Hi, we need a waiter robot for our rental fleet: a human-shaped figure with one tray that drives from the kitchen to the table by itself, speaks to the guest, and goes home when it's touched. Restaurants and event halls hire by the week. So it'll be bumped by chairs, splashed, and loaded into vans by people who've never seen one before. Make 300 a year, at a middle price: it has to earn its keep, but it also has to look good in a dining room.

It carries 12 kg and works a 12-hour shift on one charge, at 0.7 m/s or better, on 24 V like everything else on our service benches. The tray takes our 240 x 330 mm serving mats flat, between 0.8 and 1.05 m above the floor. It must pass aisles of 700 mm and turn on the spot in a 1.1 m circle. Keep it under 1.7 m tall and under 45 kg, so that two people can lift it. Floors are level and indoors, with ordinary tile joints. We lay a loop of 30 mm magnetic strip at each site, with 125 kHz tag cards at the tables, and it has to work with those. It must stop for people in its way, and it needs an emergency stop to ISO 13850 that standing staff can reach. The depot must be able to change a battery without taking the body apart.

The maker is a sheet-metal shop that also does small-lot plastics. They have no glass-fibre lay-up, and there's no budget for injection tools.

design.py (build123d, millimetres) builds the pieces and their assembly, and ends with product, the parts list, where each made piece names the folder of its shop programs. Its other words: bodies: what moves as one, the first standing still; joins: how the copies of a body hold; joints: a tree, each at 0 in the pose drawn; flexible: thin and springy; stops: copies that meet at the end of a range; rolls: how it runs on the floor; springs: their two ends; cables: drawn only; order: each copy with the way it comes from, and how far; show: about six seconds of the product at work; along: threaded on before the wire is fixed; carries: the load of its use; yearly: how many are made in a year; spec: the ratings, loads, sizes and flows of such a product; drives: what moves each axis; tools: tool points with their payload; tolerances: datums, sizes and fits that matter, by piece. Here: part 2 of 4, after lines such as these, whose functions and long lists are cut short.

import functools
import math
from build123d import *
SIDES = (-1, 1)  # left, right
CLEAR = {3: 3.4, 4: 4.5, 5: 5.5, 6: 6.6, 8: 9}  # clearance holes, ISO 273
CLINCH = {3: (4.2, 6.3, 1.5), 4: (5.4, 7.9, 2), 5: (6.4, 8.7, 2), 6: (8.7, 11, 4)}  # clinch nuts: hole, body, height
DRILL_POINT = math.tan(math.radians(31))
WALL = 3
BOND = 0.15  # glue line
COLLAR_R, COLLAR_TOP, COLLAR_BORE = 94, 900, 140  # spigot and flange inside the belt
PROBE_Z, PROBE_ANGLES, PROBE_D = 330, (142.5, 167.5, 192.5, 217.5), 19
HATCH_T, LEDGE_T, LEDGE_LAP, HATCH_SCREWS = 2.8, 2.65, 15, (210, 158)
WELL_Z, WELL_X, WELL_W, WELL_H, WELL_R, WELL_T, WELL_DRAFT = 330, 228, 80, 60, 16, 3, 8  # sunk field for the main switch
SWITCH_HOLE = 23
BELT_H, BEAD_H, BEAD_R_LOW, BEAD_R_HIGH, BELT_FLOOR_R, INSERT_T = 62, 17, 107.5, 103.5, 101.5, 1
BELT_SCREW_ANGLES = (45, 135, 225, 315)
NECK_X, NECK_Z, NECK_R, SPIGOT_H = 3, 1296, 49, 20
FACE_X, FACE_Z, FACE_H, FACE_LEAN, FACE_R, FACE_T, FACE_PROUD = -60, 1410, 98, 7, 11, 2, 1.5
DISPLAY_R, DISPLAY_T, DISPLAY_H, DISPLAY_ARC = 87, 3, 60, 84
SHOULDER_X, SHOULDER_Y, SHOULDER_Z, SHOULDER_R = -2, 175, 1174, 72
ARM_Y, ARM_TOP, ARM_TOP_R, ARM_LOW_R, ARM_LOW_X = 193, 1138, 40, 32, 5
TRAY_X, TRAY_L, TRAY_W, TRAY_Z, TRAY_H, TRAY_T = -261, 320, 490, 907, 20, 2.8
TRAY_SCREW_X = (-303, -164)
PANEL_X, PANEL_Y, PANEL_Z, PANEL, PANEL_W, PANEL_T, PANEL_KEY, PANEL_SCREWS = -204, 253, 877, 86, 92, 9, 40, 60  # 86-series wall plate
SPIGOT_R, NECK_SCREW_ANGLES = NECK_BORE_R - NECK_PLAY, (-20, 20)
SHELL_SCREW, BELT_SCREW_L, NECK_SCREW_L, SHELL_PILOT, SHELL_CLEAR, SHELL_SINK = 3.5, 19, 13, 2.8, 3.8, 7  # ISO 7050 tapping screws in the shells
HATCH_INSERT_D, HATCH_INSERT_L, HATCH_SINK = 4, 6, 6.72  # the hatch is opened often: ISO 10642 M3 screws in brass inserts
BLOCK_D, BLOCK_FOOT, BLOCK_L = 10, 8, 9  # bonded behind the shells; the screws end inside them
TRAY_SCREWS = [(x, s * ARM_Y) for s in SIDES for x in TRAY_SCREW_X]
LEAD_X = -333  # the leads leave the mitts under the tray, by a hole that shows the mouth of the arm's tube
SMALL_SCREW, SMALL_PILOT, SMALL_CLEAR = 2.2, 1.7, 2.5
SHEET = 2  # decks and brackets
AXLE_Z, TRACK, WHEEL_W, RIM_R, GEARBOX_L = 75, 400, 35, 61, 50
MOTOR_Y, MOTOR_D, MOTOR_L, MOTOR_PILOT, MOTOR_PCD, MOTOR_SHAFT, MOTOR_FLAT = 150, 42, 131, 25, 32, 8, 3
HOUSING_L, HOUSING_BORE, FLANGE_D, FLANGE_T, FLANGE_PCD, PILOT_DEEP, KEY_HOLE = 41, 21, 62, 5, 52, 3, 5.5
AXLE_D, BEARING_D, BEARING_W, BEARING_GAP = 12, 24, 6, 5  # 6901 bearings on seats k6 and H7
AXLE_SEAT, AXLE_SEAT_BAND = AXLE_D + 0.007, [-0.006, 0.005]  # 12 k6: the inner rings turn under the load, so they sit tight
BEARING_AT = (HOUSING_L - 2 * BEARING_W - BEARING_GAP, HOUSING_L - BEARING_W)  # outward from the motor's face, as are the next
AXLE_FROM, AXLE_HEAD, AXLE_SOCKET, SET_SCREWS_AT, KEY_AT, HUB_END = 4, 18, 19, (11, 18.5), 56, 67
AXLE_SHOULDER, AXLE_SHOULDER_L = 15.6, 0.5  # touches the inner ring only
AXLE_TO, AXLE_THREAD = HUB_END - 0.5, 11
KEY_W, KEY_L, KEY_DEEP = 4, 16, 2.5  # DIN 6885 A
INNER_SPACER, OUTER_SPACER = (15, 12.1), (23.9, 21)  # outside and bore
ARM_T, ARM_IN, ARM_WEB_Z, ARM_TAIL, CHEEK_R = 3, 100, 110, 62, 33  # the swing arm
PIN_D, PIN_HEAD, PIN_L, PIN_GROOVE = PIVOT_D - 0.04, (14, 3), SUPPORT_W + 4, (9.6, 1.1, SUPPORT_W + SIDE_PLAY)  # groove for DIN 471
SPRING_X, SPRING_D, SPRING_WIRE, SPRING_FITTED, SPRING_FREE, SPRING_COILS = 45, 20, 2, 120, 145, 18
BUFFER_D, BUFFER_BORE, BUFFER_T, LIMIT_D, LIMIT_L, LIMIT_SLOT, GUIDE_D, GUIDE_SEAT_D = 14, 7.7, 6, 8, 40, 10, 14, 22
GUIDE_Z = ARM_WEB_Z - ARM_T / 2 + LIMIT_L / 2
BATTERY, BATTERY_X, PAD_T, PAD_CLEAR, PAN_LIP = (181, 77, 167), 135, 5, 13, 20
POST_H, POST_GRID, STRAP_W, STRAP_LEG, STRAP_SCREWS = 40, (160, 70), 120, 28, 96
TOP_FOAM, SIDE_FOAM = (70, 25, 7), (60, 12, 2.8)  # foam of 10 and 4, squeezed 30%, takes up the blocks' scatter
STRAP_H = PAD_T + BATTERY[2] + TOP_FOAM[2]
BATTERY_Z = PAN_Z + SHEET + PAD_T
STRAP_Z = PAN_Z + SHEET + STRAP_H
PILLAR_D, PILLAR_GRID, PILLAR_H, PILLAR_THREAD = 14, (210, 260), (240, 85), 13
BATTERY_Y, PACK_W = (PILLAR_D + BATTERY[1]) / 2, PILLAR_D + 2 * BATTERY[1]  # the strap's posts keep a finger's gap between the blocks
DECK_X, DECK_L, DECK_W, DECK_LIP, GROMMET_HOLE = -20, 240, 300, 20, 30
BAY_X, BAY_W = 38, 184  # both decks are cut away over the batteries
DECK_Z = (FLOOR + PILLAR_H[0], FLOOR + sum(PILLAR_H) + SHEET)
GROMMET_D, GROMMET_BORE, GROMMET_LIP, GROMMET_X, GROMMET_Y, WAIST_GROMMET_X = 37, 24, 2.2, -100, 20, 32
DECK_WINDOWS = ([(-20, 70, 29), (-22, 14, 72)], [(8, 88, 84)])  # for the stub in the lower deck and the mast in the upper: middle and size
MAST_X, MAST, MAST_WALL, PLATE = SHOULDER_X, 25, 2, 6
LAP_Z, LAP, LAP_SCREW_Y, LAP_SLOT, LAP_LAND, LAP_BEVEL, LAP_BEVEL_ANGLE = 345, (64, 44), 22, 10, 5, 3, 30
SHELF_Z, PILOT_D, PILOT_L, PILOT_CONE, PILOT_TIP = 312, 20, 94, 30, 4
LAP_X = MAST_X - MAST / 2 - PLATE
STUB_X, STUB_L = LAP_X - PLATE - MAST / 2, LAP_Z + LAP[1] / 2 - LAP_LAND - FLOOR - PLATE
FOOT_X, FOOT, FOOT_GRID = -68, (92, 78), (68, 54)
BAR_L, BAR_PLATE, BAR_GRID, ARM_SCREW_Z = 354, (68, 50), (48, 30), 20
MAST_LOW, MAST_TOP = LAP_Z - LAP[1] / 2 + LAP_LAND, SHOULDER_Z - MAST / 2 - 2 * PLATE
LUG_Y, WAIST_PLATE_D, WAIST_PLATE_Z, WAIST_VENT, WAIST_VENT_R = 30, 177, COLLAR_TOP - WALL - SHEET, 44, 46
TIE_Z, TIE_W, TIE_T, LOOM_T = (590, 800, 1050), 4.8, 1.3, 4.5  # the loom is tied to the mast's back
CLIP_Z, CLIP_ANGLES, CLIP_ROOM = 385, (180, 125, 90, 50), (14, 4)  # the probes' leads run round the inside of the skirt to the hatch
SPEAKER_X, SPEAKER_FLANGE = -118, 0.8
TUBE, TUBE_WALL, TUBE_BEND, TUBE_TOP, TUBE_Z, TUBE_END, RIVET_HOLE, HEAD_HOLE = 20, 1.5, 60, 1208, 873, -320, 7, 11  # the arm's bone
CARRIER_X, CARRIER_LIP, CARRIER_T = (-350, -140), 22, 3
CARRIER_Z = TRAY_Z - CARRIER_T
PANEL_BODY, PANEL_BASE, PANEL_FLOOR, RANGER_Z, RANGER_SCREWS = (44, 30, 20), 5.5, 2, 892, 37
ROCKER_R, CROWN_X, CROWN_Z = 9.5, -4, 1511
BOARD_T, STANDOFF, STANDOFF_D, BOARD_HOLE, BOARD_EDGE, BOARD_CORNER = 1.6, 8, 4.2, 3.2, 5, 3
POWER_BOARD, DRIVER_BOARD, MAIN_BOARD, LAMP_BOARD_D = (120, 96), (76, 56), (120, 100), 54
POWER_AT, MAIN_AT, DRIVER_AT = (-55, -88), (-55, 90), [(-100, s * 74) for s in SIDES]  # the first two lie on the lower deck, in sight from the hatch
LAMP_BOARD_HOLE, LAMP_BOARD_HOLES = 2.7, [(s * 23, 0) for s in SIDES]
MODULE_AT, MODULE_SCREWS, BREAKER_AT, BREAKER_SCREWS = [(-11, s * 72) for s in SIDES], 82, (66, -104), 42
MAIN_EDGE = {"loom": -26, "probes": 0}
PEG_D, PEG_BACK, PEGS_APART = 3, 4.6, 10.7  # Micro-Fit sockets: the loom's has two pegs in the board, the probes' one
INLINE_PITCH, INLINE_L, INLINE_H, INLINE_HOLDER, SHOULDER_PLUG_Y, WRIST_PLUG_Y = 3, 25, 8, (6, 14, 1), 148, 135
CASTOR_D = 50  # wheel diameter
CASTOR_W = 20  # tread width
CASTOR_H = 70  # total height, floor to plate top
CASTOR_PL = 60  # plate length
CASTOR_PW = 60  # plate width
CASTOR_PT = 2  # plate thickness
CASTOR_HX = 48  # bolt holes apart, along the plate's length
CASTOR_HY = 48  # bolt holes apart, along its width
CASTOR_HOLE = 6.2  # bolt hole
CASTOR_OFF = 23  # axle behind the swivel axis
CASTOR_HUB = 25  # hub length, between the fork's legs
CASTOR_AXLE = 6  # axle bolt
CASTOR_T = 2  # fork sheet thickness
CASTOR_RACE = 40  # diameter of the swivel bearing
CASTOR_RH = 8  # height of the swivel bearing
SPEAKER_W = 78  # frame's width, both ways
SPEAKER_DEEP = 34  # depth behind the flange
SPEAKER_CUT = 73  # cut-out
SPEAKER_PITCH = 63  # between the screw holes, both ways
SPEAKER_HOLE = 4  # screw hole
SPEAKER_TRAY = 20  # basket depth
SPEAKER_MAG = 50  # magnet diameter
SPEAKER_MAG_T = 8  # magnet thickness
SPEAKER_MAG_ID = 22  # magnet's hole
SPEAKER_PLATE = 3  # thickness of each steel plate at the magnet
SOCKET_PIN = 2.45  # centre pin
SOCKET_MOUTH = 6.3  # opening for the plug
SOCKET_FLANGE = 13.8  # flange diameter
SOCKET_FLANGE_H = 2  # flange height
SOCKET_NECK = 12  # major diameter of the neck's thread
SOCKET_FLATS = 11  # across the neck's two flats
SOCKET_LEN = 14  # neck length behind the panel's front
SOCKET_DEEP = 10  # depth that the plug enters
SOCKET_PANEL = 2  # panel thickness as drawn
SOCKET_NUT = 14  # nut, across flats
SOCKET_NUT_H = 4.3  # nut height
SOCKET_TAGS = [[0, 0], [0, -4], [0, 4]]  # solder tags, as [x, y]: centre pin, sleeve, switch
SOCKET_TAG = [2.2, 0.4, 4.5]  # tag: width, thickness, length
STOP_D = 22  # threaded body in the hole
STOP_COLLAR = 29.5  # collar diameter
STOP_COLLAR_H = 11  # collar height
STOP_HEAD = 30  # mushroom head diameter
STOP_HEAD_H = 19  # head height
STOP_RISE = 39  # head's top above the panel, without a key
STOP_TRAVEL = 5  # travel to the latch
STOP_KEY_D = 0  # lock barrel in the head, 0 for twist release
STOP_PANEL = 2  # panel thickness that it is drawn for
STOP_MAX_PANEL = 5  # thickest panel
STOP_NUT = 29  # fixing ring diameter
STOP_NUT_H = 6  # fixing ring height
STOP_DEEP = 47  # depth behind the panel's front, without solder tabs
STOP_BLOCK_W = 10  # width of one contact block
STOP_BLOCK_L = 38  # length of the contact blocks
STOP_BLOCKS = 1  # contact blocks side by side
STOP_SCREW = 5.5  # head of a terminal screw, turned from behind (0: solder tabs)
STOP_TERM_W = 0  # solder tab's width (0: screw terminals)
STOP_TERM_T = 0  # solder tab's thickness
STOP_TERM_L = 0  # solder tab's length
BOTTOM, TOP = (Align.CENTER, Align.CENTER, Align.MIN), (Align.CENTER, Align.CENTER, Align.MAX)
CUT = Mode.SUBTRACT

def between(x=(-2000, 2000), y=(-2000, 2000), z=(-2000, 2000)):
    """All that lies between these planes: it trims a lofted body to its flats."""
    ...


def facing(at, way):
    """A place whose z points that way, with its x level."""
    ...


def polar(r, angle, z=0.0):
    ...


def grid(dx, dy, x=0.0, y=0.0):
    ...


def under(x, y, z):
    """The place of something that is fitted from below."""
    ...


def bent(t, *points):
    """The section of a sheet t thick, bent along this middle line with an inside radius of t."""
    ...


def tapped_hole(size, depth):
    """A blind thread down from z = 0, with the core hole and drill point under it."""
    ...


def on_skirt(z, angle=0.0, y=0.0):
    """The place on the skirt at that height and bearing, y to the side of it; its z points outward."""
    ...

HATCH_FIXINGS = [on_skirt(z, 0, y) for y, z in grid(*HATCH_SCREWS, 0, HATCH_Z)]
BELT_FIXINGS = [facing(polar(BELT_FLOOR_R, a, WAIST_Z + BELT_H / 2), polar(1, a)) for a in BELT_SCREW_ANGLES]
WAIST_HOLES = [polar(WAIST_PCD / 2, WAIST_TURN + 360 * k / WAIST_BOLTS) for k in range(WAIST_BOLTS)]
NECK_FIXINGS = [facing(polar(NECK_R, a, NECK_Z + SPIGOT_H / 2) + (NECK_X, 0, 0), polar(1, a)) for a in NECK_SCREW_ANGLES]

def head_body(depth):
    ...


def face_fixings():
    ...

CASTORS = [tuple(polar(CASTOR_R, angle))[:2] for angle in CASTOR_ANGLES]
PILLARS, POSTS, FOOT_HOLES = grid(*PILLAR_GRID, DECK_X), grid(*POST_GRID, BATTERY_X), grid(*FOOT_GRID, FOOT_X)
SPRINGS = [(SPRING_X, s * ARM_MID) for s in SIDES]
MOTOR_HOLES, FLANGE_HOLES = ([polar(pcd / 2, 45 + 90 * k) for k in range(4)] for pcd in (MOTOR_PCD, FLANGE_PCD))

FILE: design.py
def make_bearing_housing():
    with BuildPart() as housing:
        Cylinder(MOTOR_D / 2, HOUSING_L, align=BOTTOM)
        with Locations((0, 0, ARM_T)):
            Cylinder(FLANGE_D / 2, FLANGE_T, align=BOTTOM)
        Hole(HOUSING_BORE / 2)
        Hole(MOTOR_PILOT / 2 + 0.05, PILOT_DEEP)
        with Locations((0, 0, HOUSING_L)):
            Hole(BEARING_D / 2, HOUSING_L - BEARING_AT[0])
        ends = housing.edges().group_by(Axis.Z)
        chamfer(ends[0] + ends[-1], 0.4)
        with Locations(*MOTOR_HOLES, *FLANGE_HOLES):
            Hole(CLEAR[4] / 2)
        with Locations(*[facing((0, MOTOR_D / 2, z), (0, 1, 0)) for z in SET_SCREWS_AT]):  # the key reaches the set screws here
            Hole(KEY_HOLE / 2, MOTOR_D / 2)
    return housing.part


def make_bearing_cap():
    with BuildPart() as cap:
        Cylinder(MOTOR_D / 2 + 1, SHEET, align=BOTTOM)
        Hole(HOUSING_BORE / 2)
        with Locations(*MOTOR_HOLES):
            Hole(CLEAR[4] / 2)
    return cap.part


def make_ring(outside, bore, height):
    with BuildPart() as ring:
        Cylinder(outside / 2, height, align=BOTTOM)
        Hole(bore / 2)
    return ring.part


def make_inner_spacer():
    return make_ring(*INNER_SPACER, BEARING_GAP)


def make_outer_spacer():
    return make_ring(*OUTER_SPACER, BEARING_GAP)


def make_spring():
    return make_ring(SPRING_D, SPRING_D - 2 * SPRING_WIRE, SPRING_FITTED)


def make_axle():
    """Its head takes the motor's shaft, with two set screws on the flat; its other end is keyed to the wheel."""
    thread, core, floor = tapped_hole(4, AXLE_THREAD), MOTOR_SHAFT / 2 - 0.1, AXLE_FROM + AXLE_SOCKET + 1
    with BuildPart() as axle:
        with Locations((0, 0, AXLE_FROM)):
            Cylinder(AXLE_SEAT / 2, AXLE_TO - AXLE_FROM, align=BOTTOM)
            Cylinder(AXLE_SHOULDER / 2, BEARING_AT[0] - AXLE_FROM, align=BOTTOM)
            Cylinder(AXLE_HEAD / 2, BEARING_AT[0] - AXLE_SHOULDER_L - AXLE_FROM, align=BOTTOM)
            Hole(MOTOR_SHAFT / 2 + 0.01, AXLE_SOCKET)
            Hole(core, AXLE_SOCKET + 1)
        ends = axle.edges().group_by(Axis.Z)
        chamfer(ends[0] + ends[-1], 0.5)
        with Locations((0, 0, floor)):
            Cone(core, 0, core * DRILL_POINT, align=BOTTOM, mode=CUT)
        add(Pos(0, 0, AXLE_TO) * thread, mode=CUT)
        with Locations(*[facing((0, AXLE_HEAD / 2, z), (0, 1, 0)) for z in SET_SCREWS_AT]):
            Hole(2.5, AXLE_HEAD / 2)
        with BuildSketch(Plane.XZ.offset(KEY_DEEP - AXLE_D / 2)):
            with Locations((0, KEY_AT)):
                SlotOverall(KEY_L, KEY_W, rotation=90)
        extrude(amount=-KEY_W, mode=CUT)
    return axle.part


def make_spring_guide():
    length, thread = DECK_Z[0] - GUIDE_Z, tapped_hole(6, PILLAR_THREAD)
    with BuildPart() as guide:
        Cylinder(GUIDE_D / 2, length, align=BOTTOM)
        with Locations((0, 0, length)):
            Cylinder(GUIDE_SEAT_D / 2, DECK_Z[0] - ARM_WEB_Z - SPRING_FITTED, align=TOP)
        chamfer(guide.edges().group_by(Axis.Z)[0], 1)
        add([Pos(0, 0, length) * thread, under(0, 0, 0) * thread], mode=CUT)
    return guide.part


# ---------------------------------------------------------------- batteries and decks
def board_holes(size, x=0.0, y=0.0):
    return grid(*(side - 2 * BOARD_EDGE for side in size), x, y)


# What each deck holds
STANDOFFS = (board_holes(POWER_BOARD, *POWER_AT) + board_holes(MAIN_BOARD, *MAIN_AT), [hole for at in DRIVER_AT for hole in board_holes(DRIVER_BOARD, *at)])
UNIT_HOLES = ([(BREAKER_AT[0] + k * BREAKER_SCREWS / 2, BREAKER_AT[1]) for k in SIDES], [(x + k * MODULE_SCREWS / 2, y) for x, y in MODULE_AT for k in SIDES])
LUG_HOLES = [(STUB_X, s * LUG_Y) for s in SIDES]
GROMMETS = [(GROMMET_X, s * GROMMET_Y) for s in SIDES]
STRAP_POSTS = [(BATTERY_X + s * STRAP_SCREWS / 2, 0) for s in SIDES]


def make_pillar(length):
    thread = tapped_hole(6, PILLAR_THREAD)
    with BuildPart() as pillar:
        Cylinder(PILLAR_D / 2, length, align=BOTTOM)
        add([Pos(0, 0, length) * thread, under(0, 0, 0) * thread], mode=CUT)
    return pillar.part


def make_battery_post():
    return make_pillar(POST_H)


def make_strap_post():
    return make_pillar(STRAP_H)


def make_lower_pillar():
    return make_pillar(PILLAR_H[0])


def make_upper_pillar():
    return make_pillar(PILLAR_H[1])


def make_battery_pan():
    ends, sides = (bent(SHEET, (-lip, PAN_LIP), (-lip, SHEET / 2), (lip, SHEET / 2), (lip, PAN_LIP)) for lip in ((size + SHEET) / 2 + SIDE_FOAM[2] for size in (BATTERY[0], PACK_W)))
    with BuildPart() as pan:
        extrude(Plane.XZ * ends, PACK_W / 2 - 2 * SHEET, both=True)
        extrude(Plane.YZ * sides, BATTERY[0] / 2 - 2 * SHEET, both=True)
        with Locations(*grid(*POST_GRID), *[(s * STRAP_SCREWS / 2, 0) for s in SIDES]):
            Hole(CLEAR[6] / 2)
    return pan.part


def make_battery_pad():
    with BuildPart() as pad:
        with BuildSketch():
            RectangleRounded(BATTERY[0], PACK_W - 6, 5)
            with GridLocations(*POST_GRID, 2, 2):
                Circle(PAD_CLEAR / 2, mode=CUT)
            with GridLocations(STRAP_SCREWS, 0, 2, 1):
                Circle(PILLAR_D / 2 + 0.5, mode=CUT)
        extrude(amount=PAD_T)
    return pad.part


def make_battery_strap():
    leg = (PACK_W + SHEET) / 2 + SIDE_FOAM[2]
    section = bent(SHEET, (-leg, -STRAP_LEG), (-leg, SHEET / 2), (leg, SHEET / 2), (leg, -STRAP_LEG))
    with BuildPart() as strap:
        extrude(Plane.YZ * section, STRAP_W / 2, both=True)
        fillet(strap.edges().filter_by(Axis.Y).group_by(Axis.Z)[0], 5)
        with GridLocations(STRAP_SCREWS, 0, 2, 1):
            Hole(CLEAR[6] / 2)
    return strap.part


def make_deck(level):
    """A tray with its sides turned down, open at the back for the batteries."""
    side = DECK_W / 2 - SHEET / 2
    section = bent(SHEET, (-side, SHEET - DECK_LIP), (-side, SHEET / 2), (side, SHEET / 2), (side, SHEET - DECK_LIP))
    with BuildPart() as deck:
        extrude(Plane.YZ.offset(DECK_X) * section, DECK_L / 2, both=True)
        fillet(deck.edges().filter_by(Axis.Y).group_by(Axis.Z)[0], 5)
        with BuildSketch():
            for x, *size in [*DECK_WINDOWS[level], (BAY_X + DECK_L / 2, DECK_L, BAY_W)]:
                with Locations((x, 0)):
                    RectangleRounded(*size, 5)
            for places, d in ((PILLARS if level else PILLARS + LUG_HOLES + SPRINGS, CLEAR[6]), (GROMMETS, GROMMET_HOLE),
                              (STANDOFFS[level], STANDOFF_D), (UNIT_HOLES[level], CLINCH[4][0])):
                with Locations(*places):
                    Circle(d / 2)
        extrude(amount=SHEET, mode=CUT)
        fillet(deck.edges().filter_by(Axis.Z).group_by(Axis.X)[-1].filter_by_position(Axis.Y, -BAY_W / 2 - 1, BAY_W / 2 + 1), 5)
    return deck.part


def make_lower_deck():
    return make_deck(0)


def make_upper_deck():
    return make_deck(1)


# ---------------------------------------------------------------- mast, shoulders and tray carrier
LAP_HOLES = [(s * LAP_SCREW_Y, 0) for s in SIDES]
RANGER_HOLES, PANEL_HOLES = ([(s * apart / 2, 0) for s in SIDES] for apart in (RANGER_SCREWS, PANEL_SCREWS))


def square_tube(side, wall):
    with BuildSketch() as section:
        RectangleRounded(side, side, 2 * wall)
        RectangleRounded(side - 2 * wall, side - 2 * wall, wall, mode=CUT)
    return section.sketch


def make_plate(size, holes, d, slot=0):
    """A welded-on plate with holes, or with upright slots."""
    with BuildPart() as plate:
        with BuildSketch():
            RectangleRounded(*size, 8)
            with Locations(*holes):
                if slot:
                    SlotCenterToCenter(slot, d, rotation=90, mode=CUT)
                else:
                    Circle(d / 2, mode=CUT)
        extrude(amount=PLATE)
    return plate.part


def make_mast_foot():
    return make_plate(FOOT, grid(*FOOT_GRID), CLEAR[8])


def make_stub_plate():
    """Its top edge is bevelled, to lead the mast's plate in."""
    blank, top, run = make_plate(LAP, LAP_HOLES, 6), LAP[1] / 2, LAP_BEVEL / math.tan(math.radians(LAP_BEVEL_ANGLE))
    with BuildPart() as plate:
        add(blank)
        with BuildSketch(Plane.YZ):
            Polygon((top, PLATE - LAP_BEVEL), (top, PLATE), (top - run, PLATE), align=None)
        extrude(amount=LAP[0], both=True, mode=CUT)
    return plate.part


def make_pilot_shelf():
    """Welded to the back of the stub; the mast's pilot stands on it, at the origin."""
    with BuildPart() as shelf:
        with BuildSketch() as outline:
            with Locations((-PLATE, 0)):
                Rectangle(MAST + 2 * PLATE, MAST - 2 * MAST_WALL)
            fillet(outline.vertices().group_by(Axis.X)[-1], 5)
            Circle(CLEAR[6] / 2, mode=CUT)
        extrude(amount=PLATE)
    return shelf.part


def make_mast_pilot():
    thread = tapped_hole(6, PILLAR_THREAD)
    with BuildPart() as pilot:
        Cylinder(PILOT_D / 2, PILOT_L - PILOT_CONE, align=BOTTOM)
        with Locations((0, 0, PILOT_L)):
            Cone(PILOT_D / 2, PILOT_TIP / 2, PILOT_CONE, align=TOP)
        add(under(0, 0, 0) * thread, mode=CUT)
    return pilot.part


def make_mast_plate():
    """Its slots take up the scatter of the skirt's height."""
    return make_plate(LAP, LAP_HOLES, CLEAR[6], LAP_SLOT)


def make_mast_head():
    return make_plate(BAR_PLATE, grid(*BAR_GRID), 6)


def make_bar_plate():
    return make_plate(BAR_PLATE, grid(*BAR_GRID), CLEAR[6])


def make_shoulder_plate():
    return make_plate((MAST + 10, 2 * ARM_SCREW_Z + 20), [(0, s * ARM_SCREW_Z) for s in SIDES], 6)


def make_upright(length):
    section = square_tube(MAST, MAST_WALL)
    with BuildPart() as upright:
        extrude(section, length)
    return upright.part


def make_mast_stub():
    return make_upright(STUB_L)


def make_mast():
    return make_upright(MAST_TOP - MAST_LOW)


def make_shoulder_bar():
    section = square_tube(MAST, MAST_WALL)
    with BuildPart() as bar:
        extrude(Plane.XZ * section, BAR_L / 2, both=True)
    return bar.part


def make_waist_plate():
    with BuildPart() as plate:
        with BuildSketch():
            Circle(WAIST_PLATE_D / 2)
            with Locations((MAST_X, 0)):
                RectangleRounded(MAST + 0.3, MAST + 0.3, 2 * MAST_WALL, mode=CUT)
            with Locations((WAIST_GROMMET_X, 0)):
                Circle(GROMMET_HOLE / 2, mode=CUT)
            with PolarLocations(WAIST_VENT_R, 3, 90, 270):
                Circle(WAIST_VENT / 2, mode=CUT)
            with Locations(*[polar(WAIST_PLATE_D / 2, a) for a in BELT_SCREW_ANGLES]):  # the skirt's screw blocks pass here
                Circle(BLOCK_D, mode=CUT)
            with Locations(*WAIST_HOLES):
                Circle(CLINCH[6][0] / 2, mode=CUT)
        extrude(amount=SHEET)
    return plate.part


def make_deck_lug():
    """Welded to the stub's side; the lower deck is screwed onto it."""
    wall = MAST / 2 + SHEET / 2 - LUG_Y
    section = bent(SHEET, (wall, -24), (wall, -SHEET / 2), (11, -SHEET / 2))
    with BuildPart() as lug:
        extrude(Plane.YZ * section, 10, both=True)
        Hole(CLINCH[6][0] / 2)
    return lug.part


def make_speaker_bracket():
    half = SPEAKER_PITCH / 2 + 10
    section = bent(SHEET, (SHEET / 2, half), (SHEET / 2, -half - 10), (MAST_X - MAST / 2 - SPEAKER_X, -half - 10))
    with BuildPart() as bracket:
        extrude(Plane.XZ * section, half, both=True)
        chamfer(bracket.edges().filter_by(Axis.Z).group_by(Axis.X)[-1], half - MAST / 2)
        fillet(bracket.edges().filter_by(Axis.X).group_by(Axis.Z)[-1], 8)
        with BuildSketch(Plane.YZ):
            Circle(SPEAKER_CUT / 2)
            with GridLocations(SPEAKER_PITCH, SPEAKER_PITCH, 2, 2):
                Circle(CLINCH[3][0] / 2)
        extrude(amount=SHEET, mode=CUT)
    return bracket.part


def make_arm_tube(side):
    section = square_tube(TUBE, TUBE_WALL)
    with BuildPart() as tube:
        with BuildLine(Plane.XZ) as path:
            FilletPolyline((SHOULDER_X, TUBE_TOP), (SHOULDER_X, TUBE_Z), (TUBE_END, TUBE_Z), radius=TUBE_BEND)
        sweep(Pos(SHOULDER_X, 0, TUBE_TOP) * section, path.line)
        with Locations(*[facing((SHOULDER_X, 0, SHOULDER_Z + s * ARM_SCREW_Z), (0, side, 0)) for s in SIDES]):
            Hole(CLEAR[6] / 2, TUBE)
            Cylinder(HEAD_HOLE / 2, TUBE, align=BOTTOM, mode=CUT)  # the screws' heads pass the outer wall
        with Locations(*[(x, 0, TUBE_Z + TUBE / 2) for x in TRAY_SCREW_X]):
            Hole(RIVET_HOLE / 2, 2 * TUBE_WALL)
    return tube.part


def make_left_arm_tube():
    return make_arm_tube(-1)


def make_right_arm_tube():
    return make_arm_tube(1)


def make_tray_carrier():
    """Ties the forearms together under the tray: a lip in front and behind, and a wing for each touch panel."""
    (front, back), top = CARRIER_X, CARRIER_Z + CARRIER_T / 2
    wing, tip, lip = PANEL_Y - CARRIER_T / 2, PANEL_Z - PANEL / 2 + 15, TRAY_Z - CARRIER_LIP
    lips = bent(CARRIER_T, (front, lip), (front, top), (back, top), (back, lip))
    wings = bent(CARRIER_T, (-wing, tip), (-wing, top), (wing, top), (wing, tip))
    with BuildPart() as carrier:
        extrude(Plane.XZ * lips, ARM_Y - 30, both=True)
        fillet(carrier.edges().filter_by(Axis.X).group_by(Axis.Z)[0], 8)
        extrude(Plane.YZ.offset(PANEL_X) * wings, PANEL / 2, both=True)
        fillet(carrier.edges().filter_by(Axis.Y).group_by(Axis.Z)[0], 8)
        with BuildSketch(Plane.XY.offset(CARRIER_Z)):
            with Locations(((front + back) / 2, 0)):
                RectangleRounded(back - front - 16, 2 * ARM_Y + 56, 12)
        extrude(amount=CARRIER_T)
        with BuildSketch(Plane.XY.offset(CARRIER_Z)):
            with Locations(*[((front + back) / 2, s * 78) for s in SIDES]):
                RectangleRounded(140, 126, 20)
            with Locations(*TRAY_SCREWS):
                Circle(CLEAR[5] / 2)
        extrude(amount=CARRIER_T, mode=CUT)
        with BuildSketch(Plane.XZ):
            with Locations((PANEL_X, PANEL_Z)):
                RectangleRounded(PANEL_BODY[0] + 2, PANEL_BODY[1] + 2, 2)
                with Locations(*PANEL_HOLES):
                    Circle(CLINCH[4][0] / 2)
        extrude(amount=PANEL_Y, both=True, mode=CUT)
        with Locations(facing((front, 0, RANGER_Z), (-1, 0, 0))):
            Hole(3.5, CARRIER_T)
            with Locations(*RANGER_HOLES):
                Hole(CLINCH[3][0] / 2, CARRIER_T)
    return carrier.part


# ---------------------------------------------------------------- circuit boards
def make_board(size, pegs=()):
    with BuildPart() as board:
        with BuildSketch():
            RectangleRounded(*size, BOARD_CORNER)
            with Locations(*board_holes(size)):
                Circle(BOARD_HOLE / 2, mode=CUT)
            if pegs:
                with Locations(*pegs):
                    Circle(PEG_D / 2, mode=CUT)
        extrude(amount=BOARD_T)
    return board.part


def make_power_board():
    return make_board(POWER_BOARD)


def make_driver_board():
    return make_board(DRIVER_BOARD)


def make_main_board():
    pegs = [MAIN_EDGE["probes"], *(MAIN_EDGE["loom"] + s * PEGS_APART / 2 for s in SIDES)]
    return make_board(MAIN_BOARD, [(MAIN_BOARD[0] / 2 - PEG_BACK, y) for y in pegs])


def make_lamp_board():
    with BuildPart() as board:
        Cylinder(LAMP_BOARD_D / 2, BOARD_T, align=BOTTOM)
        with Locations(*LAMP_BOARD_HOLES):
            Hole(LAMP_BOARD_HOLE / 2)
    return board.part


# ---------------------------------------------------------------- bought: fasteners
def make_screw(d, length, head_d, head_h, rounding, key=0.0):
    """A machine screw with a hexagon socket of that key, or else a cross recess."""
    with BuildPart() as screw:
        Cylinder(head_d / 2, head_h, align=BOTTOM)
        fillet(screw.edges().group_by(Axis.Z)[-1], rounding)
        Cylinder(d / 2, length, align=TOP)
        chamfer(screw.edges().group_by(Axis.Z)[0], d / 10)
        with BuildSketch(Plane.XY.offset(head_h)):
            if key:
                RegularPolygon(key / 2, 6, major_radius=False)
            else:
                Rectangle(d, d / 5)
                Rectangle(d / 5, d)
        extrude(amount=-0.55 * head_h, mode=CUT)
    return screw.part


def make_cap_screw(d, length):
    head, key = {4: (7, 3), 5: (8.5, 4), 6: (10, 5), 8: (13, 6)}[d]
    return make_screw(d, length, head, d, d / 10, key)


def make_button_screw(d, length):
    head, key = {5: (9.5, 3), 6: (10.5, 4), 8: (14, 5)}[d]
    return make_screw(d, length, head, 0.55 * d, 0.46 * d, key)


def make_pan_screw(d, length):
    head, high = {SMALL_SCREW: (4.2, 1.8), 3: (5.6, 2.4), 4: (8, 3.1)}[d]
    return make_screw(d, length, head, high, 0.4 * d)


def make_sunk_screw(d, length, head_d, point):
    r = d / 2
    with BuildPart() as screw:
        with BuildSketch(Plane.XZ):
            Polygon((0, 0), (0, -length), (r - 0.6 * point, -length), (r, point - length), (r, r - head_d / 2), (head_d / 2, 0), align=None)
        revolve(axis=Axis.Z)
    return screw.part


def make_shell_screw(length):
    blank = make_sunk_screw(SHELL_SCREW, length, SHELL_SINK, 2.5)
    with BuildPart() as screw:
        add(blank)
        for turn in (0, 90):
            Box(SHELL_SCREW, 0.7, 2.4, rotation=(0, 0, turn), mode=CUT)
    return screw.part


def make_hatch_screw():
    blank = make_sunk_screw(3, 10, HATCH_SINK, 0.4)
    with BuildPart() as screw:
        add(blank)
        with BuildSketch():
            RegularPolygon(1, 6, major_radius=False)
        extrude(amount=-1.3, mode=CUT)
    return screw.part


def make_wing_screw():
    """DIN 316, M6 x 12."""
    with BuildPart() as screw:
        Cone(6.5, 5.5, 8, align=BOTTOM)
        for s in SIDES:
            with BuildSketch(Plane.XZ):
                with Locations((s * 11, 11.5)):
                    Circle(5.5)
                with Locations((s * 2.75, 4.4)):
                    Rectangle(2.75, 5.6)
                make_hull()
            extrude(amount=1.5, both=True)
        Cylinder(3, 12, align=TOP)
        chamfer(screw.edges().group_by(Axis.Z)[0], 0.6)
    return screw.part


def make_lock_nut(d):
    flats, hexagon, high = {4: (7, 3.2, 5), 5: (8, 4.7, 6.2), 8: (13, 6.8, 9.2)}[d]
    with BuildPart() as nut:
        with BuildSketch():
            RegularPolygon(flats / 2, 6, major_radius=False)
        extrude(amount=hexagon)
        Cylinder(0.47 * flats, high, align=BOTTOM)
        fillet(nut.edges().group_by(Axis.Z)[-1], d / 8)
        Hole(d / 2)
    return nut.part


def make_set_screw(d, length):
    with BuildPart() as screw:
        Cylinder(d / 2, length, align=TOP)
        chamfer(screw.edges().group_by(Axis.Z)[0], d / 8)
        with BuildSketch():
            RegularPolygon(d / 4, 6, major_radius=False)
        extrude(amount=-d / 2, mode=CUT)
    return screw.part


def make_stud(d, length):
    with BuildPart() as rod:
        Cylinder(d / 2, length, align=TOP)
        chamfer(rod.edges().filter_by(GeomType.CIRCLE), d / 10)
    return rod.part


def make_collar(head_d, head_h, shank_d, shank_l, bore):
    """A sleeve with its head above z = 0 and its shank below: clinch nut, rivet nut or flanged bush."""
    with BuildPart() as collar:
        Cylinder(head_d / 2, head_h, align=BOTTOM)
        Cylinder(shank_d / 2, shank_l, align=TOP)
        Hole(bore / 2)
    return collar.part


def make_clinch_nut(d):
    hole, body, high = CLINCH[d]
    return make_collar(body, high, hole, 0.9, d)


def make_insert():
    with BuildPart() as insert:
        Cylinder(HATCH_INSERT_D / 2, HATCH_INSERT_L, align=TOP)
        Hole(1.5)
    return insert.part


def make_limit_screw():
    """ISO 7379; the shoulder's end lies on z = 0."""
    shoulder = make_screw(LIMIT_D, LIMIT_L, 13, 5.5, 0.5, 4)
    with BuildPart() as screw:
        add(Pos(0, 0, LIMIT_L) * shoulder)
        Cylinder(LIMIT_D / 2, 2, align=BOTTOM)
        Cylinder(3, 11, align=TOP)
    return screw.part


def make_circlip():
    with BuildPart() as clip:
        with BuildSketch():
            with Locations((0, 0.4)):
                Circle(6.3)
            with Locations((-2.8, -6), (2.8, -6)):
                Circle(1.7)
                Circle(0.75, mode=CUT)
            Circle(PIN_GROOVE[0] / 2, mode=CUT)
            Rectangle(2.4, 12, align=(Align.CENTER, Align.MAX), mode=CUT)
        extrude(amount=1)
    return clip.part


def make_key():
    with BuildPart() as key:
        with BuildSketch(Plane.XZ):
            SlotOverall(KEY_L, KEY_W, rotation=90)
        extrude(amount=-KEY_W)
    return key.part


def make_grommet():
    with BuildPart() as grommet:
        with Locations((0, 0, GROMMET_LIP / 2), (0, 0, -SHEET - GROMMET_LIP / 2)):
            Cylinder(GROMMET_D / 2, GROMMET_LIP)
        fillet(grommet.edges().filter_by(GeomType.CIRCLE), 0.4 * GROMMET_LIP)
        Cylinder(GROMMET_HOLE / 2, SHEET, align=TOP)
        Hole(GROMMET_BORE / 2)
    return grommet.part


def make_foam(size):
    with BuildPart() as pad:
        Box(*size, align=BOTTOM)
    return pad.part


def make_tube_liner():
    """Keeps the leads off the sawn end of an arm's tube."""
    bore = TUBE - 2 * TUBE_WALL
    with BuildPart() as liner:
        with BuildSketch():
            RectangleRounded(TUBE, TUBE, 2 * TUBE_WALL)
        extrude(amount=2)
        with BuildSketch():
            RectangleRounded(bore, bore, TUBE_WALL)
        extrude(amount=-8)
        with BuildSketch():
            RectangleRounded(bore - 2.4, bore - 2.4, TUBE_WALL)
        extrude(amount=10, both=True, mode=CUT)
        fillet(liner.edges().group_by(Axis.Z)[-1], 1)
    return liner.part


def make_cable_tie():
    """As it lies round the mast and the loom."""
    with BuildPart() as tie:
        with BuildSketch():
            with Locations((LOOM_T / 2, 0)):
                RectangleRounded(MAST + LOOM_T + 2 * TIE_T, MAST + 2 * TIE_T, 2 * MAST_WALL + TIE_T)
                RectangleRounded(MAST + LOOM_T, MAST, 2 * MAST_WALL, mode=CUT)
        extrude(amount=TIE_W / 2, both=True)
        with Locations((-MAST / 2 - 3, 0)):
            Box(6, 8, 8)
    return tie.part


def make_cable_clip():
    """The leads run along x."""
    with BuildPart() as clip:
        Box(16, 20, 2, align=BOTTOM)
        Box(10, CLIP_ROOM[0] + 3, CLIP_ROOM[1] + 3.5, align=BOTTOM)
        with Locations((0, 0, 2)):
            Box(12, *CLIP_ROOM, align=BOTTOM, mode=CUT)
        with Locations((0, CLIP_ROOM[0] / 2, 2)):  # the leads are pushed in under its lip
            Box(12, 4, 1.5, align=BOTTOM, mode=CUT)
    return clip.part


# ---------------------------------------------------------------- bought: running gear
def make_gearbox():
    with BuildPart() as box:
        Cylinder(MOTOR_D / 2, GEARBOX_L, align=TOP)
        chamfer(box.edges().filter_by(GeomType.CIRCLE), 0.4)
        Cylinder(MOTOR_PILOT / 2, 2.5, align=BOTTOM)
        Hole(MOTOR_SHAFT / 2 + 0.1, 8)
        with Locations(*MOTOR_HOLES):
            Hole(2, 8)
    return box.part


def make_motor():
    with BuildPart() as motor:
        with Locations((0, 0, -GEARBOX_L)):
            Cylinder(MOTOR_D / 2 - 0.1, 67, align=TOP)
            fillet(motor.edges().group_by(Axis.Z)[0], 1.2)
            Cylinder(18.8, MOTOR_L - GEARBOX_L, align=TOP)  # the encoder under its cap
        with Locations((0, -8, -MOTOR_L)):  # six-way plug
            Box(15, 5, 4.5, align=TOP)
    return motor.part


def make_motor_shaft():
    with BuildPart() as shaft:
        with Locations((0, 0, -8)):
            Cylinder(MOTOR_SHAFT / 2, 30, align=BOTTOM)
        chamfer(shaft.edges().group_by(Axis.Z)[-1], 0.4)
        add(between(y=(MOTOR_FLAT, 10), z=(6, 30)), mode=CUT)
    return shaft.part


def make_wheel_centre():
    """Dished, so that the bearing housing reaches into it."""
    mid = TRACK / 2 - MOTOR_Y
    near, far, bore = mid - WHEEL_W / 2, mid + WHEEL_W / 2, AXLE_D / 2 + 0.01
    with BuildPart() as centre:
        with BuildSketch(Plane.XZ):
            Polygon((bore, HOUSING_L), (7.8, HOUSING_L), (7.8, HOUSING_L + 3), (11, HOUSING_L + 3), (11, mid), (RIM_R - 4, mid), (RIM_R - 3, near), (RIM_R, near), (RIM_R, far),
                    (RIM_R - 3, far), (RIM_R - 4, mid + 5), (16, mid + 5), (14, HUB_END), (bore, HUB_END), align=None)
        revolve(axis=Axis.Z)
        add(between(x=(-KEY_W / 2, KEY_W / 2), y=(0, AXLE_D / 2 + 1.8)), mode=CUT)
        with PolarLocations(37, 6):
            Hole(12)
    return centre.part


def make_tyre():
    with BuildPart() as tyre:
        with Locations((0, 0, TRACK / 2 - MOTOR_Y)):
            Cylinder(AXLE_Z, WHEEL_W)
        fillet(tyre.edges().filter_by(GeomType.CIRCLE), 7)
        Hole(RIM_R)
    return tyre.part


# ---------------------------------------------------------------- bought: electrics
TERMINALS = [(s * (BATTERY[0] / 2 - 12), BATTERY[1] / 2 - 13) for s in SIDES]


def make_battery():
    with BuildPart() as battery:
        with BuildSketch():
            RectangleRounded(*BATTERY[:2], 4)
        extrude(amount=BATTERY[2])
        fillet(battery.edges().group_by(Axis.Z)[-1], 2)
        with Locations(*[(x, y, BATTERY[2] - 12) for x, y in TERMINALS]):
            Box(26, 28, 12, align=BOTTOM, mode=CUT)
            Cylinder(6, 8, align=BOTTOM)
    return battery.part


def make_floor_sensor(size, screws):
    """A potted sensor that hangs under z = 0 on two M4 screws, with its lead's gland on top."""
    with BuildPart() as sensor:
        Box(*size, align=TOP)
        fillet(sensor.edges().filter_by(Axis.Z), 3)
        Cylinder(5, 10, align=BOTTOM)
        with GridLocations(0, screws, 1, 2):
            Hole(2, 8)
    return sensor.part


def make_module(aerial):
    """A cased module with two ears and a plug on top at +x."""
    with BuildPart() as module:
        Box(MODULE_SCREWS + 12, 20, SHEET, align=BOTTOM)
        Box(MODULE_SCREWS - 14, 50, 22, align=BOTTOM)
        fillet(module.edges().filter_by(Axis.Z).group_by(SortBy.LENGTH)[-1], 3)
        with GridLocations(MODULE_SCREWS, 0, 2, 1):
            Hole(CLEAR[4] / 2)
        with Locations((22, 0, 22)):
            Box(6, 14, 5, align=BOTTOM)
        with Locations((-22, 0, 22)):
            if aerial:
                Cone(5, 3.5, 105, align=BOTTOM)
            else:
                Box(6, 9, 5, align=BOTTOM)
        if not aerial:
            with Locations((MODULE_SCREWS / 2 - 7, 0, 12)):  # slot for the SD card, toward the hatch
                Box(12, 25, 2.5, mode=CUT)
    return module.part


def make_breaker():
    with BuildPart() as breaker:
        Box(BREAKER_SCREWS + 10, 14, SHEET, align=BOTTOM)
        Box(31, 20, 17, align=BOTTOM)
        with GridLocations(BREAKER_SCREWS, 0, 2, 1):
            Hole(CLEAR[4] / 2)
        with GridLocations(14, 0, 2, 1):
            Cylinder(2.4, 30, align=BOTTOM)
    return breaker.part


def make_inline_plug(ways):
    """A plug in its socket, along y, on a holder."""
    with BuildPart() as pair:
        Box(*INLINE_HOLDER, align=BOTTOM)
        with Locations((0, 0, INLINE_HOLDER[2])):
            Box(ways / 2 * INLINE_PITCH + 1, INLINE_L, INLINE_H, align=BOTTOM)
        with Locations((0, 0, INLINE_HOLDER[2] + INLINE_H)):  # latch
            Box(3, 11, 2.5, align=BOTTOM)
    return pair.part

def make_probe():
    with BuildPart() as probe:
        Cylinder(PROBE_D / 2 + 2, 3, align=BOTTOM)
        fillet(probe.edges().group_by(Axis.Z)[-1], 2)
        Cylinder(PROBE_D / 2, 20, align=TOP)
        with BuildSketch(Plane.YZ):  # barbs of the collar catch behind the wall
            Polygon((-PROBE_D / 2 - 0.5, -WALL - 0.3), (0.5 - PROBE_D / 2, -14), (PROBE_D / 2 - 0.5, -14), (PROBE_D / 2 + 0.5, -WALL - 0.3), align=None)
        extrude(amount=2, both=True)
        with BuildSketch(Plane.XY.offset(3)):  # the gap round the transducer
            Circle(7.8)
            Circle(7, mode=CUT)
        extrude(amount=-0.8, mode=CUT)
    return probe.part


def make_ranger():
    with BuildPart() as ranger:
        with BuildSketch():
            SlotCenterToCenter(RANGER_SCREWS, 7.5)
            with GridLocations(RANGER_SCREWS, 0, 2, 1):
                Circle(BOARD_HOLE / 2, mode=CUT)
        extrude(amount=BOARD_T)
        Box(29.5, 13, 13, align=BOTTOM)
        with GridLocations(19, 0, 2, 1):
            Cylinder(4.5, 20, align=BOTTOM)
    return ranger.part


def make_touch_panel():
    with BuildPart() as panel:
        with BuildSketch():
            RectangleRounded(PANEL_W - 3, PANEL - 3, 2.5)
        extrude(amount=PANEL_BASE)
        Box(*PANEL_BODY, align=TOP)
        with Locations(*[(x, y, PANEL_BASE) for x, y in PANEL_HOLES]):
            CounterBoreHole(CLEAR[4] / 2, 4.5, PANEL_BASE - PANEL_FLOOR)
    return panel.part


def make_touch_panel_cover():
    """Clips over the base and its screws."""
    with BuildPart() as cover:
        with BuildSketch():
            RectangleRounded(PANEL_W, PANEL, 4)
        extrude(amount=PANEL_T)
        fillet(cover.edges().group_by(Axis.Z)[-1], 1.5)
        with BuildSketch():
            RectangleRounded(PANEL_W - 3, PANEL - 3, 2.5)
        extrude(amount=PANEL_BASE, mode=CUT)
        with BuildSketch(Plane.XY.offset(PANEL_T)):  # the edge of the touch key
            Circle(PANEL_KEY / 2)
            Circle(PANEL_KEY / 2 - 2.5, mode=CUT)
        extrude(amount=-2.5, mode=CUT)
    return cover.part


def make_switch_body():
    r = SWITCH_HOLE / 2 - 0.15
    with BuildPart() as body:
        Cylinder(r + 1.7, 2, align=BOTTOM)
        fillet(body.edges().group_by(Axis.Z)[-1], 1)
        Cylinder(r, 16, align=TOP)
        with BuildSketch(Plane.XZ):  # sprung wings catch behind the panel
            Polygon((-r - 0.7, -WELL_T - 0.1), (0.5 - r, -15), (r - 0.5, -15), (r + 0.7, -WELL_T - 0.1), align=None)
        extrude(amount=2.5, both=True)
        Sphere(ROCKER_R + 0.2, mode=CUT)
        with Locations((0, -4, -16), (0, 4, -16)):
            Box(6.3, 0.8, 9, align=TOP)
    return body.part


def make_switch_rocker():
    with BuildPart() as rocker:
        Sphere(ROCKER_R)
        with BuildSketch(Plane.YZ):
            Polygon((-12, -4), (12, -4), (12, 6), (0, 1.8), (-12, 1.8), align=None)
        extrude(amount=12, both=True, mode=Mode.INTERSECT)
    return rocker.part


def make_display():
    """A flexible LED matrix, as it lies on the frame's curved wall."""
    with BuildPart() as display:
        with BuildSketch(Plane.XZ.rotated((0, 0, 180 - DISPLAY_ARC / 2))):
            with Locations((DISPLAY_R + BOND + DISPLAY_T / 2, 0)):
                Rectangle(DISPLAY_T, DISPLAY_H)
        revolve(axis=Axis.Z, revolution_arc=DISPLAY_ARC)
        with Locations((3 - DISPLAY_R, 0, 0)):
            Box(9, 14, 6)
    return display.part


def make_crown_sensor():
    """A touch module on a foam pad, which takes the curve of the crown."""
    with BuildPart() as sensor:
        add(head_body(WALL + BOND) & Solid.make_cylinder(18, 20, Plane((CROWN_X, 0, CROWN_Z))))
        with Locations((CROWN_X, 0, CROWN_Z)):
            Box(15, 11, 4, align=TOP)
    return sensor.part


# ---------------------------------------------------------------- bought: catalogue units
def make_castor_plate():
    with BuildPart() as plate:
        with Locations((0, 0, -CASTOR_PT / 2)):
            Box(CASTOR_PL, CASTOR_PW, CASTOR_PT)
        fillet(plate.edges().filter_by(Axis.Z), 2.5 * CASTOR_PT)
        with GridLocations(CASTOR_HX, CASTOR_HY, 2, 2):
            Hole(CASTOR_HOLE / 2)
        with Locations((0, 0, -CASTOR_PT)):  # upper ball race
            Cone(0.36 * CASTOR_RACE, 0.46 * CASTOR_RACE, 0.45 * CASTOR_RH, rotation=(180, 0, 0), align=(Align.CENTER, Align.CENTER, Align.MIN))
        floor = CASTOR_PT + CASTOR_RH + CASTOR_T
        with Locations((0, 0, -floor / 2 - 0.2)):  # king pin, riveted under the fork
            Cylinder(CASTOR_AXLE / 2 + 1, floor + 0.4 - CASTOR_PT)
        with Locations((0, 0, -floor - 0.2)):
            Cone(0.8 * CASTOR_AXLE + 1, 0.6 * CASTOR_AXLE, 0.3 * CASTOR_AXLE, rotation=(180, 0, 0), align=(Align.CENTER, Align.CENTER, Align.MIN))
        Cylinder(0.8 * CASTOR_AXLE, CASTOR_PT, mode=Mode.SUBTRACT)  # the pin's head lies sunk in the plate
    return plate.part


def make_castor_fork():
    top, axle = -CASTOR_PT - CASTOR_RH, CASTOR_D / 2 - CASTOR_H
    with BuildPart() as fork:
        with BuildSketch(Plane.YZ):  # bent sheet: a crown and two legs
            with Locations((0, top - CASTOR_H)):
                RectangleRounded(CASTOR_HUB + 2 * CASTOR_T, 2 * CASTOR_H, 2.5 * CASTOR_T)
                RectangleRounded(CASTOR_HUB, 2 * CASTOR_H - 2 * CASTOR_T, 1.5 * CASTOR_T, mode=Mode.SUBTRACT)
        extrude(amount=2 * CASTOR_D, both=True)
        with BuildSketch(Plane.XZ):  # outline from the side
            with Locations((-CASTOR_OFF, axle)):
                Circle(1.3 * CASTOR_AXLE)
            with Locations((0, top - CASTOR_RH / 2)):
                Rectangle(CASTOR_RACE, CASTOR_RH)
            make_hull()
        extrude(amount=CASTOR_D, both=True, mode=Mode.INTERSECT)
        with Locations((0, 0, top)):  # lower ball race
            Cone(CASTOR_RACE / 2, 0.46 * CASTOR_RACE, 0.5 * CASTOR_RH, align=(Align.CENTER, Align.CENTER, Align.MIN))
        with Locations((0, 0, top)):
            Cylinder(CASTOR_AXLE / 2 + 1.1, 3 * CASTOR_RH, mode=Mode.SUBTRACT)
        with Locations(Location((-CASTOR_OFF, 0, axle), (90, 0, 0))):
            Cylinder(CASTOR_AXLE / 2, CASTOR_HUB + 2 * CASTOR_T + 1.6 * CASTOR_AXLE)
        for side in (-1, 1):  # bolt head and nut
            with BuildSketch(Plane((-CASTOR_OFF, side * (CASTOR_HUB / 2 + CASTOR_T), axle), (1, 0, 0), (0, side, 0))):
                RegularPolygon(0.8 * CASTOR_AXLE, 6, major_radius=False)
            extrude(amount=0.65 * CASTOR_AXLE)
    return fork.part


def make_castor_wheel():
    with BuildPart() as wheel:
        with Locations(Location((-CASTOR_OFF, 0, CASTOR_D / 2 - CASTOR_H), (90, 0, 0))):
            Cylinder(CASTOR_D / 2, CASTOR_W)
        fillet(wheel.edges().filter_by(GeomType.CIRCLE), 0.16 * CASTOR_W)
        for side in (-1, 1):
            with Locations(Location((-CASTOR_OFF, side * CASTOR_W / 2, CASTOR_D / 2 - CASTOR_H), (90, 0, 0))):
                Cylinder(0.38 * CASTOR_D, 0.06 * CASTOR_W, mode=Mode.SUBTRACT)  # the rim lies in from the tread
                Cylinder(0.33 * CASTOR_D, 0.6 * CASTOR_W, mode=Mode.SUBTRACT)
        with Locations(Location((-CASTOR_OFF, 0, CASTOR_D / 2 - CASTOR_H), (90, 0, 0))):
            Cylinder(0.9 * CASTOR_AXLE + 2, CASTOR_HUB - 0.4)
            Cylinder(CASTOR_AXLE / 2 + 0.1, 2 * CASTOR_HUB, mode=Mode.SUBTRACT)
    return wheel.part


def make_speaker_frame():
    a, b = SPEAKER_CUT / 2 - 1.5, min(SPEAKER_MAG / 2 + 3, SPEAKER_CUT / 2 - 2)
    with BuildPart() as frame:
        with BuildSketch(Plane.XZ):  # 0.8 mm sheet, pressed to a bowl
            with BuildLine():
                Polyline((0, -SPEAKER_TRAY), (b, -SPEAKER_TRAY), (a + 0.9, 0), (a + 0.9, 0.8), (a, 0.8), (b - 0.9, -SPEAKER_TRAY + 0.8), (0, -SPEAKER_TRAY + 0.8), close=True)
            make_face()
        revolve(axis=Axis.Z)
        with PolarLocations((a + b) / 2, 4):
            with Locations((0, 0, -SPEAKER_TRAY * 0.48)):
                Box(12, SPEAKER_CUT * 0.42, SPEAKER_TRAY * 0.5, mode=Mode.SUBTRACT)  # windows behind the cone
        with BuildSketch():
            with BuildSketch(mode=Mode.PRIVATE) as rounds:
                Circle(SPEAKER_W / 2)
                with GridLocations(SPEAKER_PITCH, SPEAKER_PITCH, 2, 2):
                    Circle(SPEAKER_HOLE)
            make_hull(rounds.sketch.edges())
            Circle(a, mode=Mode.SUBTRACT)
            with GridLocations(SPEAKER_PITCH, SPEAKER_PITCH, 2, 2):
                Circle(SPEAKER_HOLE / 2, mode=Mode.SUBTRACT)
        extrude(amount=0.8)
        with Locations((0, 0, -SPEAKER_TRAY), (0, 0, -SPEAKER_TRAY - SPEAKER_PLATE - SPEAKER_MAG_T)):
            Cylinder(SPEAKER_MAG / 2 - 1, SPEAKER_PLATE, align=(Align.CENTER, Align.CENTER, Align.MAX))
        with Locations((0, 0, -SPEAKER_TRAY)):
            Cylinder(SPEAKER_MAG_ID / 2 - 2, SPEAKER_DEEP - SPEAKER_TRAY, align=(Align.CENTER, Align.CENTER, Align.MAX))  # the pole
    return frame.part


def make_speaker_magnet():
    with BuildPart() as magnet:
        with Locations((0, 0, -SPEAKER_TRAY - SPEAKER_PLATE)):
            Cylinder(SPEAKER_MAG / 2, SPEAKER_MAG_T, align=(Align.CENTER, Align.CENTER, Align.MAX))
            Cylinder(SPEAKER_MAG_ID / 2, SPEAKER_MAG_T, align=(Align.CENTER, Align.CENTER, Align.MAX), mode=Mode.SUBTRACT)
        chamfer(magnet.edges().filter_by(GeomType.CIRCLE), 0.5)
    return magnet.part


def make_speaker_cone():
    a, c, low, roll = SPEAKER_CUT / 2 - 1.5, SPEAKER_MAG_ID / 2 - 1.4, -SPEAKER_TRAY + 2.5, 0.08 * SPEAKER_W
    with BuildPart() as cone:
        with BuildSketch(Plane.XZ):  # edge, half-round roll, cone and dust cap: one curve drawn twice, 0.4 mm apart
            with BuildLine():
                for z in (0.8, 1.2):
                    Line((a + 1.5, z), (a - 0.5, z))
                    ThreePointArc((a - 0.5, z), (a - 0.5 - roll / 2, z + 0.35 * roll), (a - 0.5 - roll, z))
                    Line((a - 0.5 - roll, z), (c, low + z))
                    ThreePointArc((c, low + z), (c / 2, low + z + 0.26 * c), (0, low + z + 0.35 * c))
                Line((a + 1.5, 0.8), (a + 1.5, 1.2))
                Line((0, low + 0.35 * c + 0.8), (0, low + 0.35 * c + 1.2))
            make_face()
        revolve(axis=Axis.Z)
        with BuildSketch(Plane.XY.offset(0.8)):  # the card ring that holds the edge down
            Circle(SPEAKER_W / 2 - 0.5)
            Circle(a + 0.5, mode=Mode.SUBTRACT)
            with GridLocations(SPEAKER_PITCH, SPEAKER_PITCH, 2, 2):
                Circle(SPEAKER_HOLE, mode=Mode.SUBTRACT)
        extrude(amount=1.2)
    return cone.part


def make_speaker_terminals():
    inner = SPEAKER_MAG / 2 - 0.9
    long = min(SPEAKER_CUT / 2 - 0.8, SPEAKER_MAG / 2 + 8) - inner  # so that the tags pass the cut-out
    with BuildPart() as terminals:
        with Locations((0, -inner, -SPEAKER_TRAY)):
            Box(10, 2.8, 1, align=(Align.CENTER, Align.MAX, Align.MAX))  # fibre board under the bowl's floor
        with Locations((-3, -inner, -SPEAKER_TRAY - 1), (3, -inner, -SPEAKER_TRAY - 1)):
            Box(2.4, long, 0.5, align=(Align.CENTER, Align.MAX, Align.MAX))
    return terminals.part


def make_socket_body():
    with BuildPart() as body:
        Cylinder(SOCKET_NECK / 2, SOCKET_LEN, align=(Align.CENTER, Align.CENTER, Align.MAX))
        Box(SOCKET_NECK, SOCKET_FLATS, 2 * SOCKET_LEN, mode=Mode.INTERSECT)  # two flats keep it from turning
        Cylinder(SOCKET_FLANGE / 2, SOCKET_FLANGE_H, align=(Align.CENTER, Align.CENTER, Align.MIN))
        chamfer(body.edges().group_by(Axis.Z)[-1], 0.5)
        with Locations((0, 0, SOCKET_FLANGE_H)):
            Cylinder(SOCKET_MOUTH / 2, SOCKET_DEEP, align=(Align.CENTER, Align.CENTER, Align.MAX), mode=Mode.SUBTRACT)
    return body.part


def make_socket_metal():
    wide, thick, long = SOCKET_TAG
    with BuildPart() as metal:
        with Locations((0, 0, SOCKET_FLANGE_H - SOCKET_DEEP)):
            Cylinder(SOCKET_PIN / 2, SOCKET_DEEP - 1, align=(Align.CENTER, Align.CENTER, Align.MIN))
        fillet(metal.edges().group_by(Axis.Z)[-1], 0.3 * SOCKET_PIN)
        for x, y in SOCKET_TAGS:
            with Locations((x, y, -SOCKET_LEN - long / 2)):
                Box(wide, thick, long)
            with Locations(Location((x, y, -SOCKET_LEN - 0.65 * long), (90, 0, 0))):
                Cylinder(0.28 * wide, 2, mode=Mode.SUBTRACT)  # wire eye
    return metal.part


def make_socket_nut():
    with BuildPart() as nut:
        with BuildSketch(Plane.XY.offset(-SOCKET_PANEL)):
            RegularPolygon(SOCKET_NUT / 2, 6, major_radius=False, rotation=30)
            Circle(SOCKET_NECK / 2 + 0.02, mode=Mode.SUBTRACT)
        extrude(amount=-SOCKET_NUT_H)
    return nut.part


def make_stop_body():
    with BuildPart() as body:
        Cylinder(STOP_COLLAR / 2, STOP_COLLAR_H, align=(Align.CENTER, Align.CENTER, Align.MIN))
        fillet(body.edges().group_by(Axis.Z)[-1], 1.2)
        Cylinder(STOP_D / 2, STOP_MAX_PANEL + STOP_NUT_H + 2, rotation=(180, 0, 0), align=(Align.CENTER, Align.CENTER, Align.MIN))
        with Locations((0, 0, STOP_COLLAR_H)):
            Cylinder(0.41 * STOP_D + 0.15, 2 * STOP_TRAVEL + 2, mode=Mode.SUBTRACT)  # the head's stem slides here
    return body.part


def make_stop_head():
    with BuildPart() as head:
        with Locations((0, 0, STOP_RISE - STOP_HEAD_H / 2)):
            Cylinder(STOP_HEAD / 2, STOP_HEAD_H)
        fillet(head.edges().group_by(Axis.Z)[-1], 0.5 * STOP_HEAD_H)
        fillet(head.edges().group_by(Axis.Z)[0], 1.5)
        with Locations((0, 0, STOP_COLLAR_H - 0.8)):
            Cylinder(0.41 * STOP_D, STOP_RISE - STOP_COLLAR_H - 2, align=(Align.CENTER, Align.CENTER, Align.MIN))
        if STOP_KEY_D:
            with Locations((0, 0, STOP_RISE - 1)):
                Cylinder(STOP_KEY_D / 2, 5, align=(Align.CENTER, Align.CENTER, Align.MIN))
            with Locations((0, 0, STOP_RISE + 4)):
                Box(2, 0.55 * STOP_KEY_D, 6, mode=Mode.SUBTRACT)  # keyway
        else:
            with BuildSketch(Plane.XY.offset(STOP_RISE)):  # arrows that show the way to turn
                for a in (0, 120, 240):
                    SlotArc(CenterArc((0, 0), 0.19 * STOP_HEAD, a, 60), 0.035 * STOP_HEAD)
                    with Locations(Location((0.19 * STOP_HEAD * math.cos(math.radians(a)), 0.19 * STOP_HEAD * math.sin(math.radians(a)), 0), (0, 0, a + 30))):
                        RegularPolygon(0.07 * STOP_HEAD, 3)
            extrude(amount=-0.7, mode=Mode.SUBTRACT)
    return head.part


def make_stop_nut():
    with BuildPart() as nut:
        with Locations((0, 0, -STOP_PANEL - STOP_NUT_H / 2)):
            Cylinder(STOP_NUT / 2, STOP_NUT_H)
            with PolarLocations(STOP_NUT / 2, 12):
                Cylinder(0.05 * STOP_NUT, STOP_NUT_H, mode=Mode.SUBTRACT)
            Cylinder(STOP_D / 2, STOP_NUT_H, mode=Mode.SUBTRACT)
    return nut.part


def make_stop_contacts():
    top = -STOP_MAX_PANEL - STOP_NUT_H - 2
    with BuildPart() as contacts:
        with Locations((0, 0, top - 3)):
            Box(STOP_COLLAR, STOP_COLLAR, 6)  # coupling on the body's end
        fillet(contacts.edges().filter_by(Axis.Z), 2)
        with Locations((0, 0, (top - 6 - STOP_DEEP) / 2)):
            with GridLocations(STOP_BLOCK_W, 0, STOP_BLOCKS, 1):
                Box(STOP_BLOCK_W - 0.3, STOP_BLOCK_L, STOP_DEEP + top - 6)
        if STOP_SCREW:
            with GridLocations(STOP_BLOCK_W, STOP_BLOCK_L, STOP_BLOCKS, 2):
                with Locations((0, 0, 8 - STOP_DEEP)):
                    Box(4.5, 12, 4.5, mode=Mode.SUBTRACT)  # the wire goes in at the block's end
            with GridLocations(STOP_BLOCK_W, STOP_BLOCK_L - 10, STOP_BLOCKS, 2):
                with Locations((0, 0, -STOP_DEEP)):
                    Cylinder(STOP_SCREW / 2 + 0.5, 6, mode=Mode.SUBTRACT)
                with Locations((0, 0, 2.2 - STOP_DEEP)):
                    Cylinder(STOP_SCREW / 2, 2.4)  # terminal screw, sunk
                with Locations((0, 0, 1 - STOP_DEEP)):
                    Box(STOP_SCREW, 1, 1.6, mode=Mode.SUBTRACT)
        else:
            with Locations((0, 0, -STOP_DEEP - STOP_TERM_L / 2)):
                with GridLocations(STOP_BLOCK_W, STOP_BLOCK_L - 1.6 * STOP_TERM_W, STOP_BLOCKS, 2):
                    Box(STOP_TERM_W, STOP_TERM_T, STOP_TERM_L)
    return contacts.part


# ---------------------------------------------------------------- assembly
BOARD_Z = tuple(z + STANDOFF for z in DECK_Z)
TRAILING = [Pos(x, y, CASTOR_H) * Rot(0, 0, 180) for x, y in CASTORS]
# Each block stands behind its screw's wall, which is hollow with the radius r
HATCH_BLOCKS, BELT_BLOCKS, NECK_BLOCKS, FACE_BLOCKS = ([place * under(0, 0, -depth - BLOCK_FOOT ** 2 / (8 * r)) for place in places] for places, depth, r in (
    (HATCH_FIXINGS, WALL + BOND + LEDGE_T, WELL_X), (BELT_FIXINGS, BELT_FLOOR_R - COLLAR_R + WALL, COLLAR_R - WALL),
    (NECK_FIXINGS, NECK_R - SPIGOT_R + WALL, SPIGOT_R - WALL), (face_fixings(), FACE_PROUD + WALL, DISPLAY_R)))
SIDE_FOAMS = [*(facing((x, y, BATTERY_Z + SIDE_FOAM[1] / 2), (x - BATTERY_X, 0, 0)) for x, y in grid(BATTERY[0], 2 * BATTERY_Y, BATTERY_X)),
              *(facing((BATTERY_X, s * PACK_W / 2, z + SIDE_FOAM[1] / 2), (0, s, 0)) for z in (BATTERY_Z, STRAP_Z - STRAP_LEG + 1) for s in SIDES)]
CLIPS = [on_skirt(CLIP_Z, angle) * under(0, 0, -WALL - BOND) for angle in CLIP_ANGLES]
SHOULDER_PLUGS = [Pos(SHOULDER_X, s * SHOULDER_PLUG_Y, SHOULDER_Z + MAST / 2) * Rot(0, 0, 90 - 90 * s) for s in SIDES]
WRIST_PLUGS = [under(LEAD_X, s * WRIST_PLUG_Y, CARRIER_Z) * Rot(0, 0, 90 - 90 * s) for s in SIDES]
HEAD_PLUG, STOP_PLUG = (facing((NECK_X, s * (SPIGOT_R - WALL - BOND), NECK_Z + SPIGOT_H / 2), (0, -s, 0)) for s in SIDES)
LAP_FACE = facing((LAP_X, 0, LAP_Z), (1, 0, 0))
ARMS = [Pos(0, s * ARM_Y, 0) for s in SIDES]
PANELS = [facing((PANEL_X, s * PANEL_Y, PANEL_Z), (0, s, 0)) for s in SIDES]
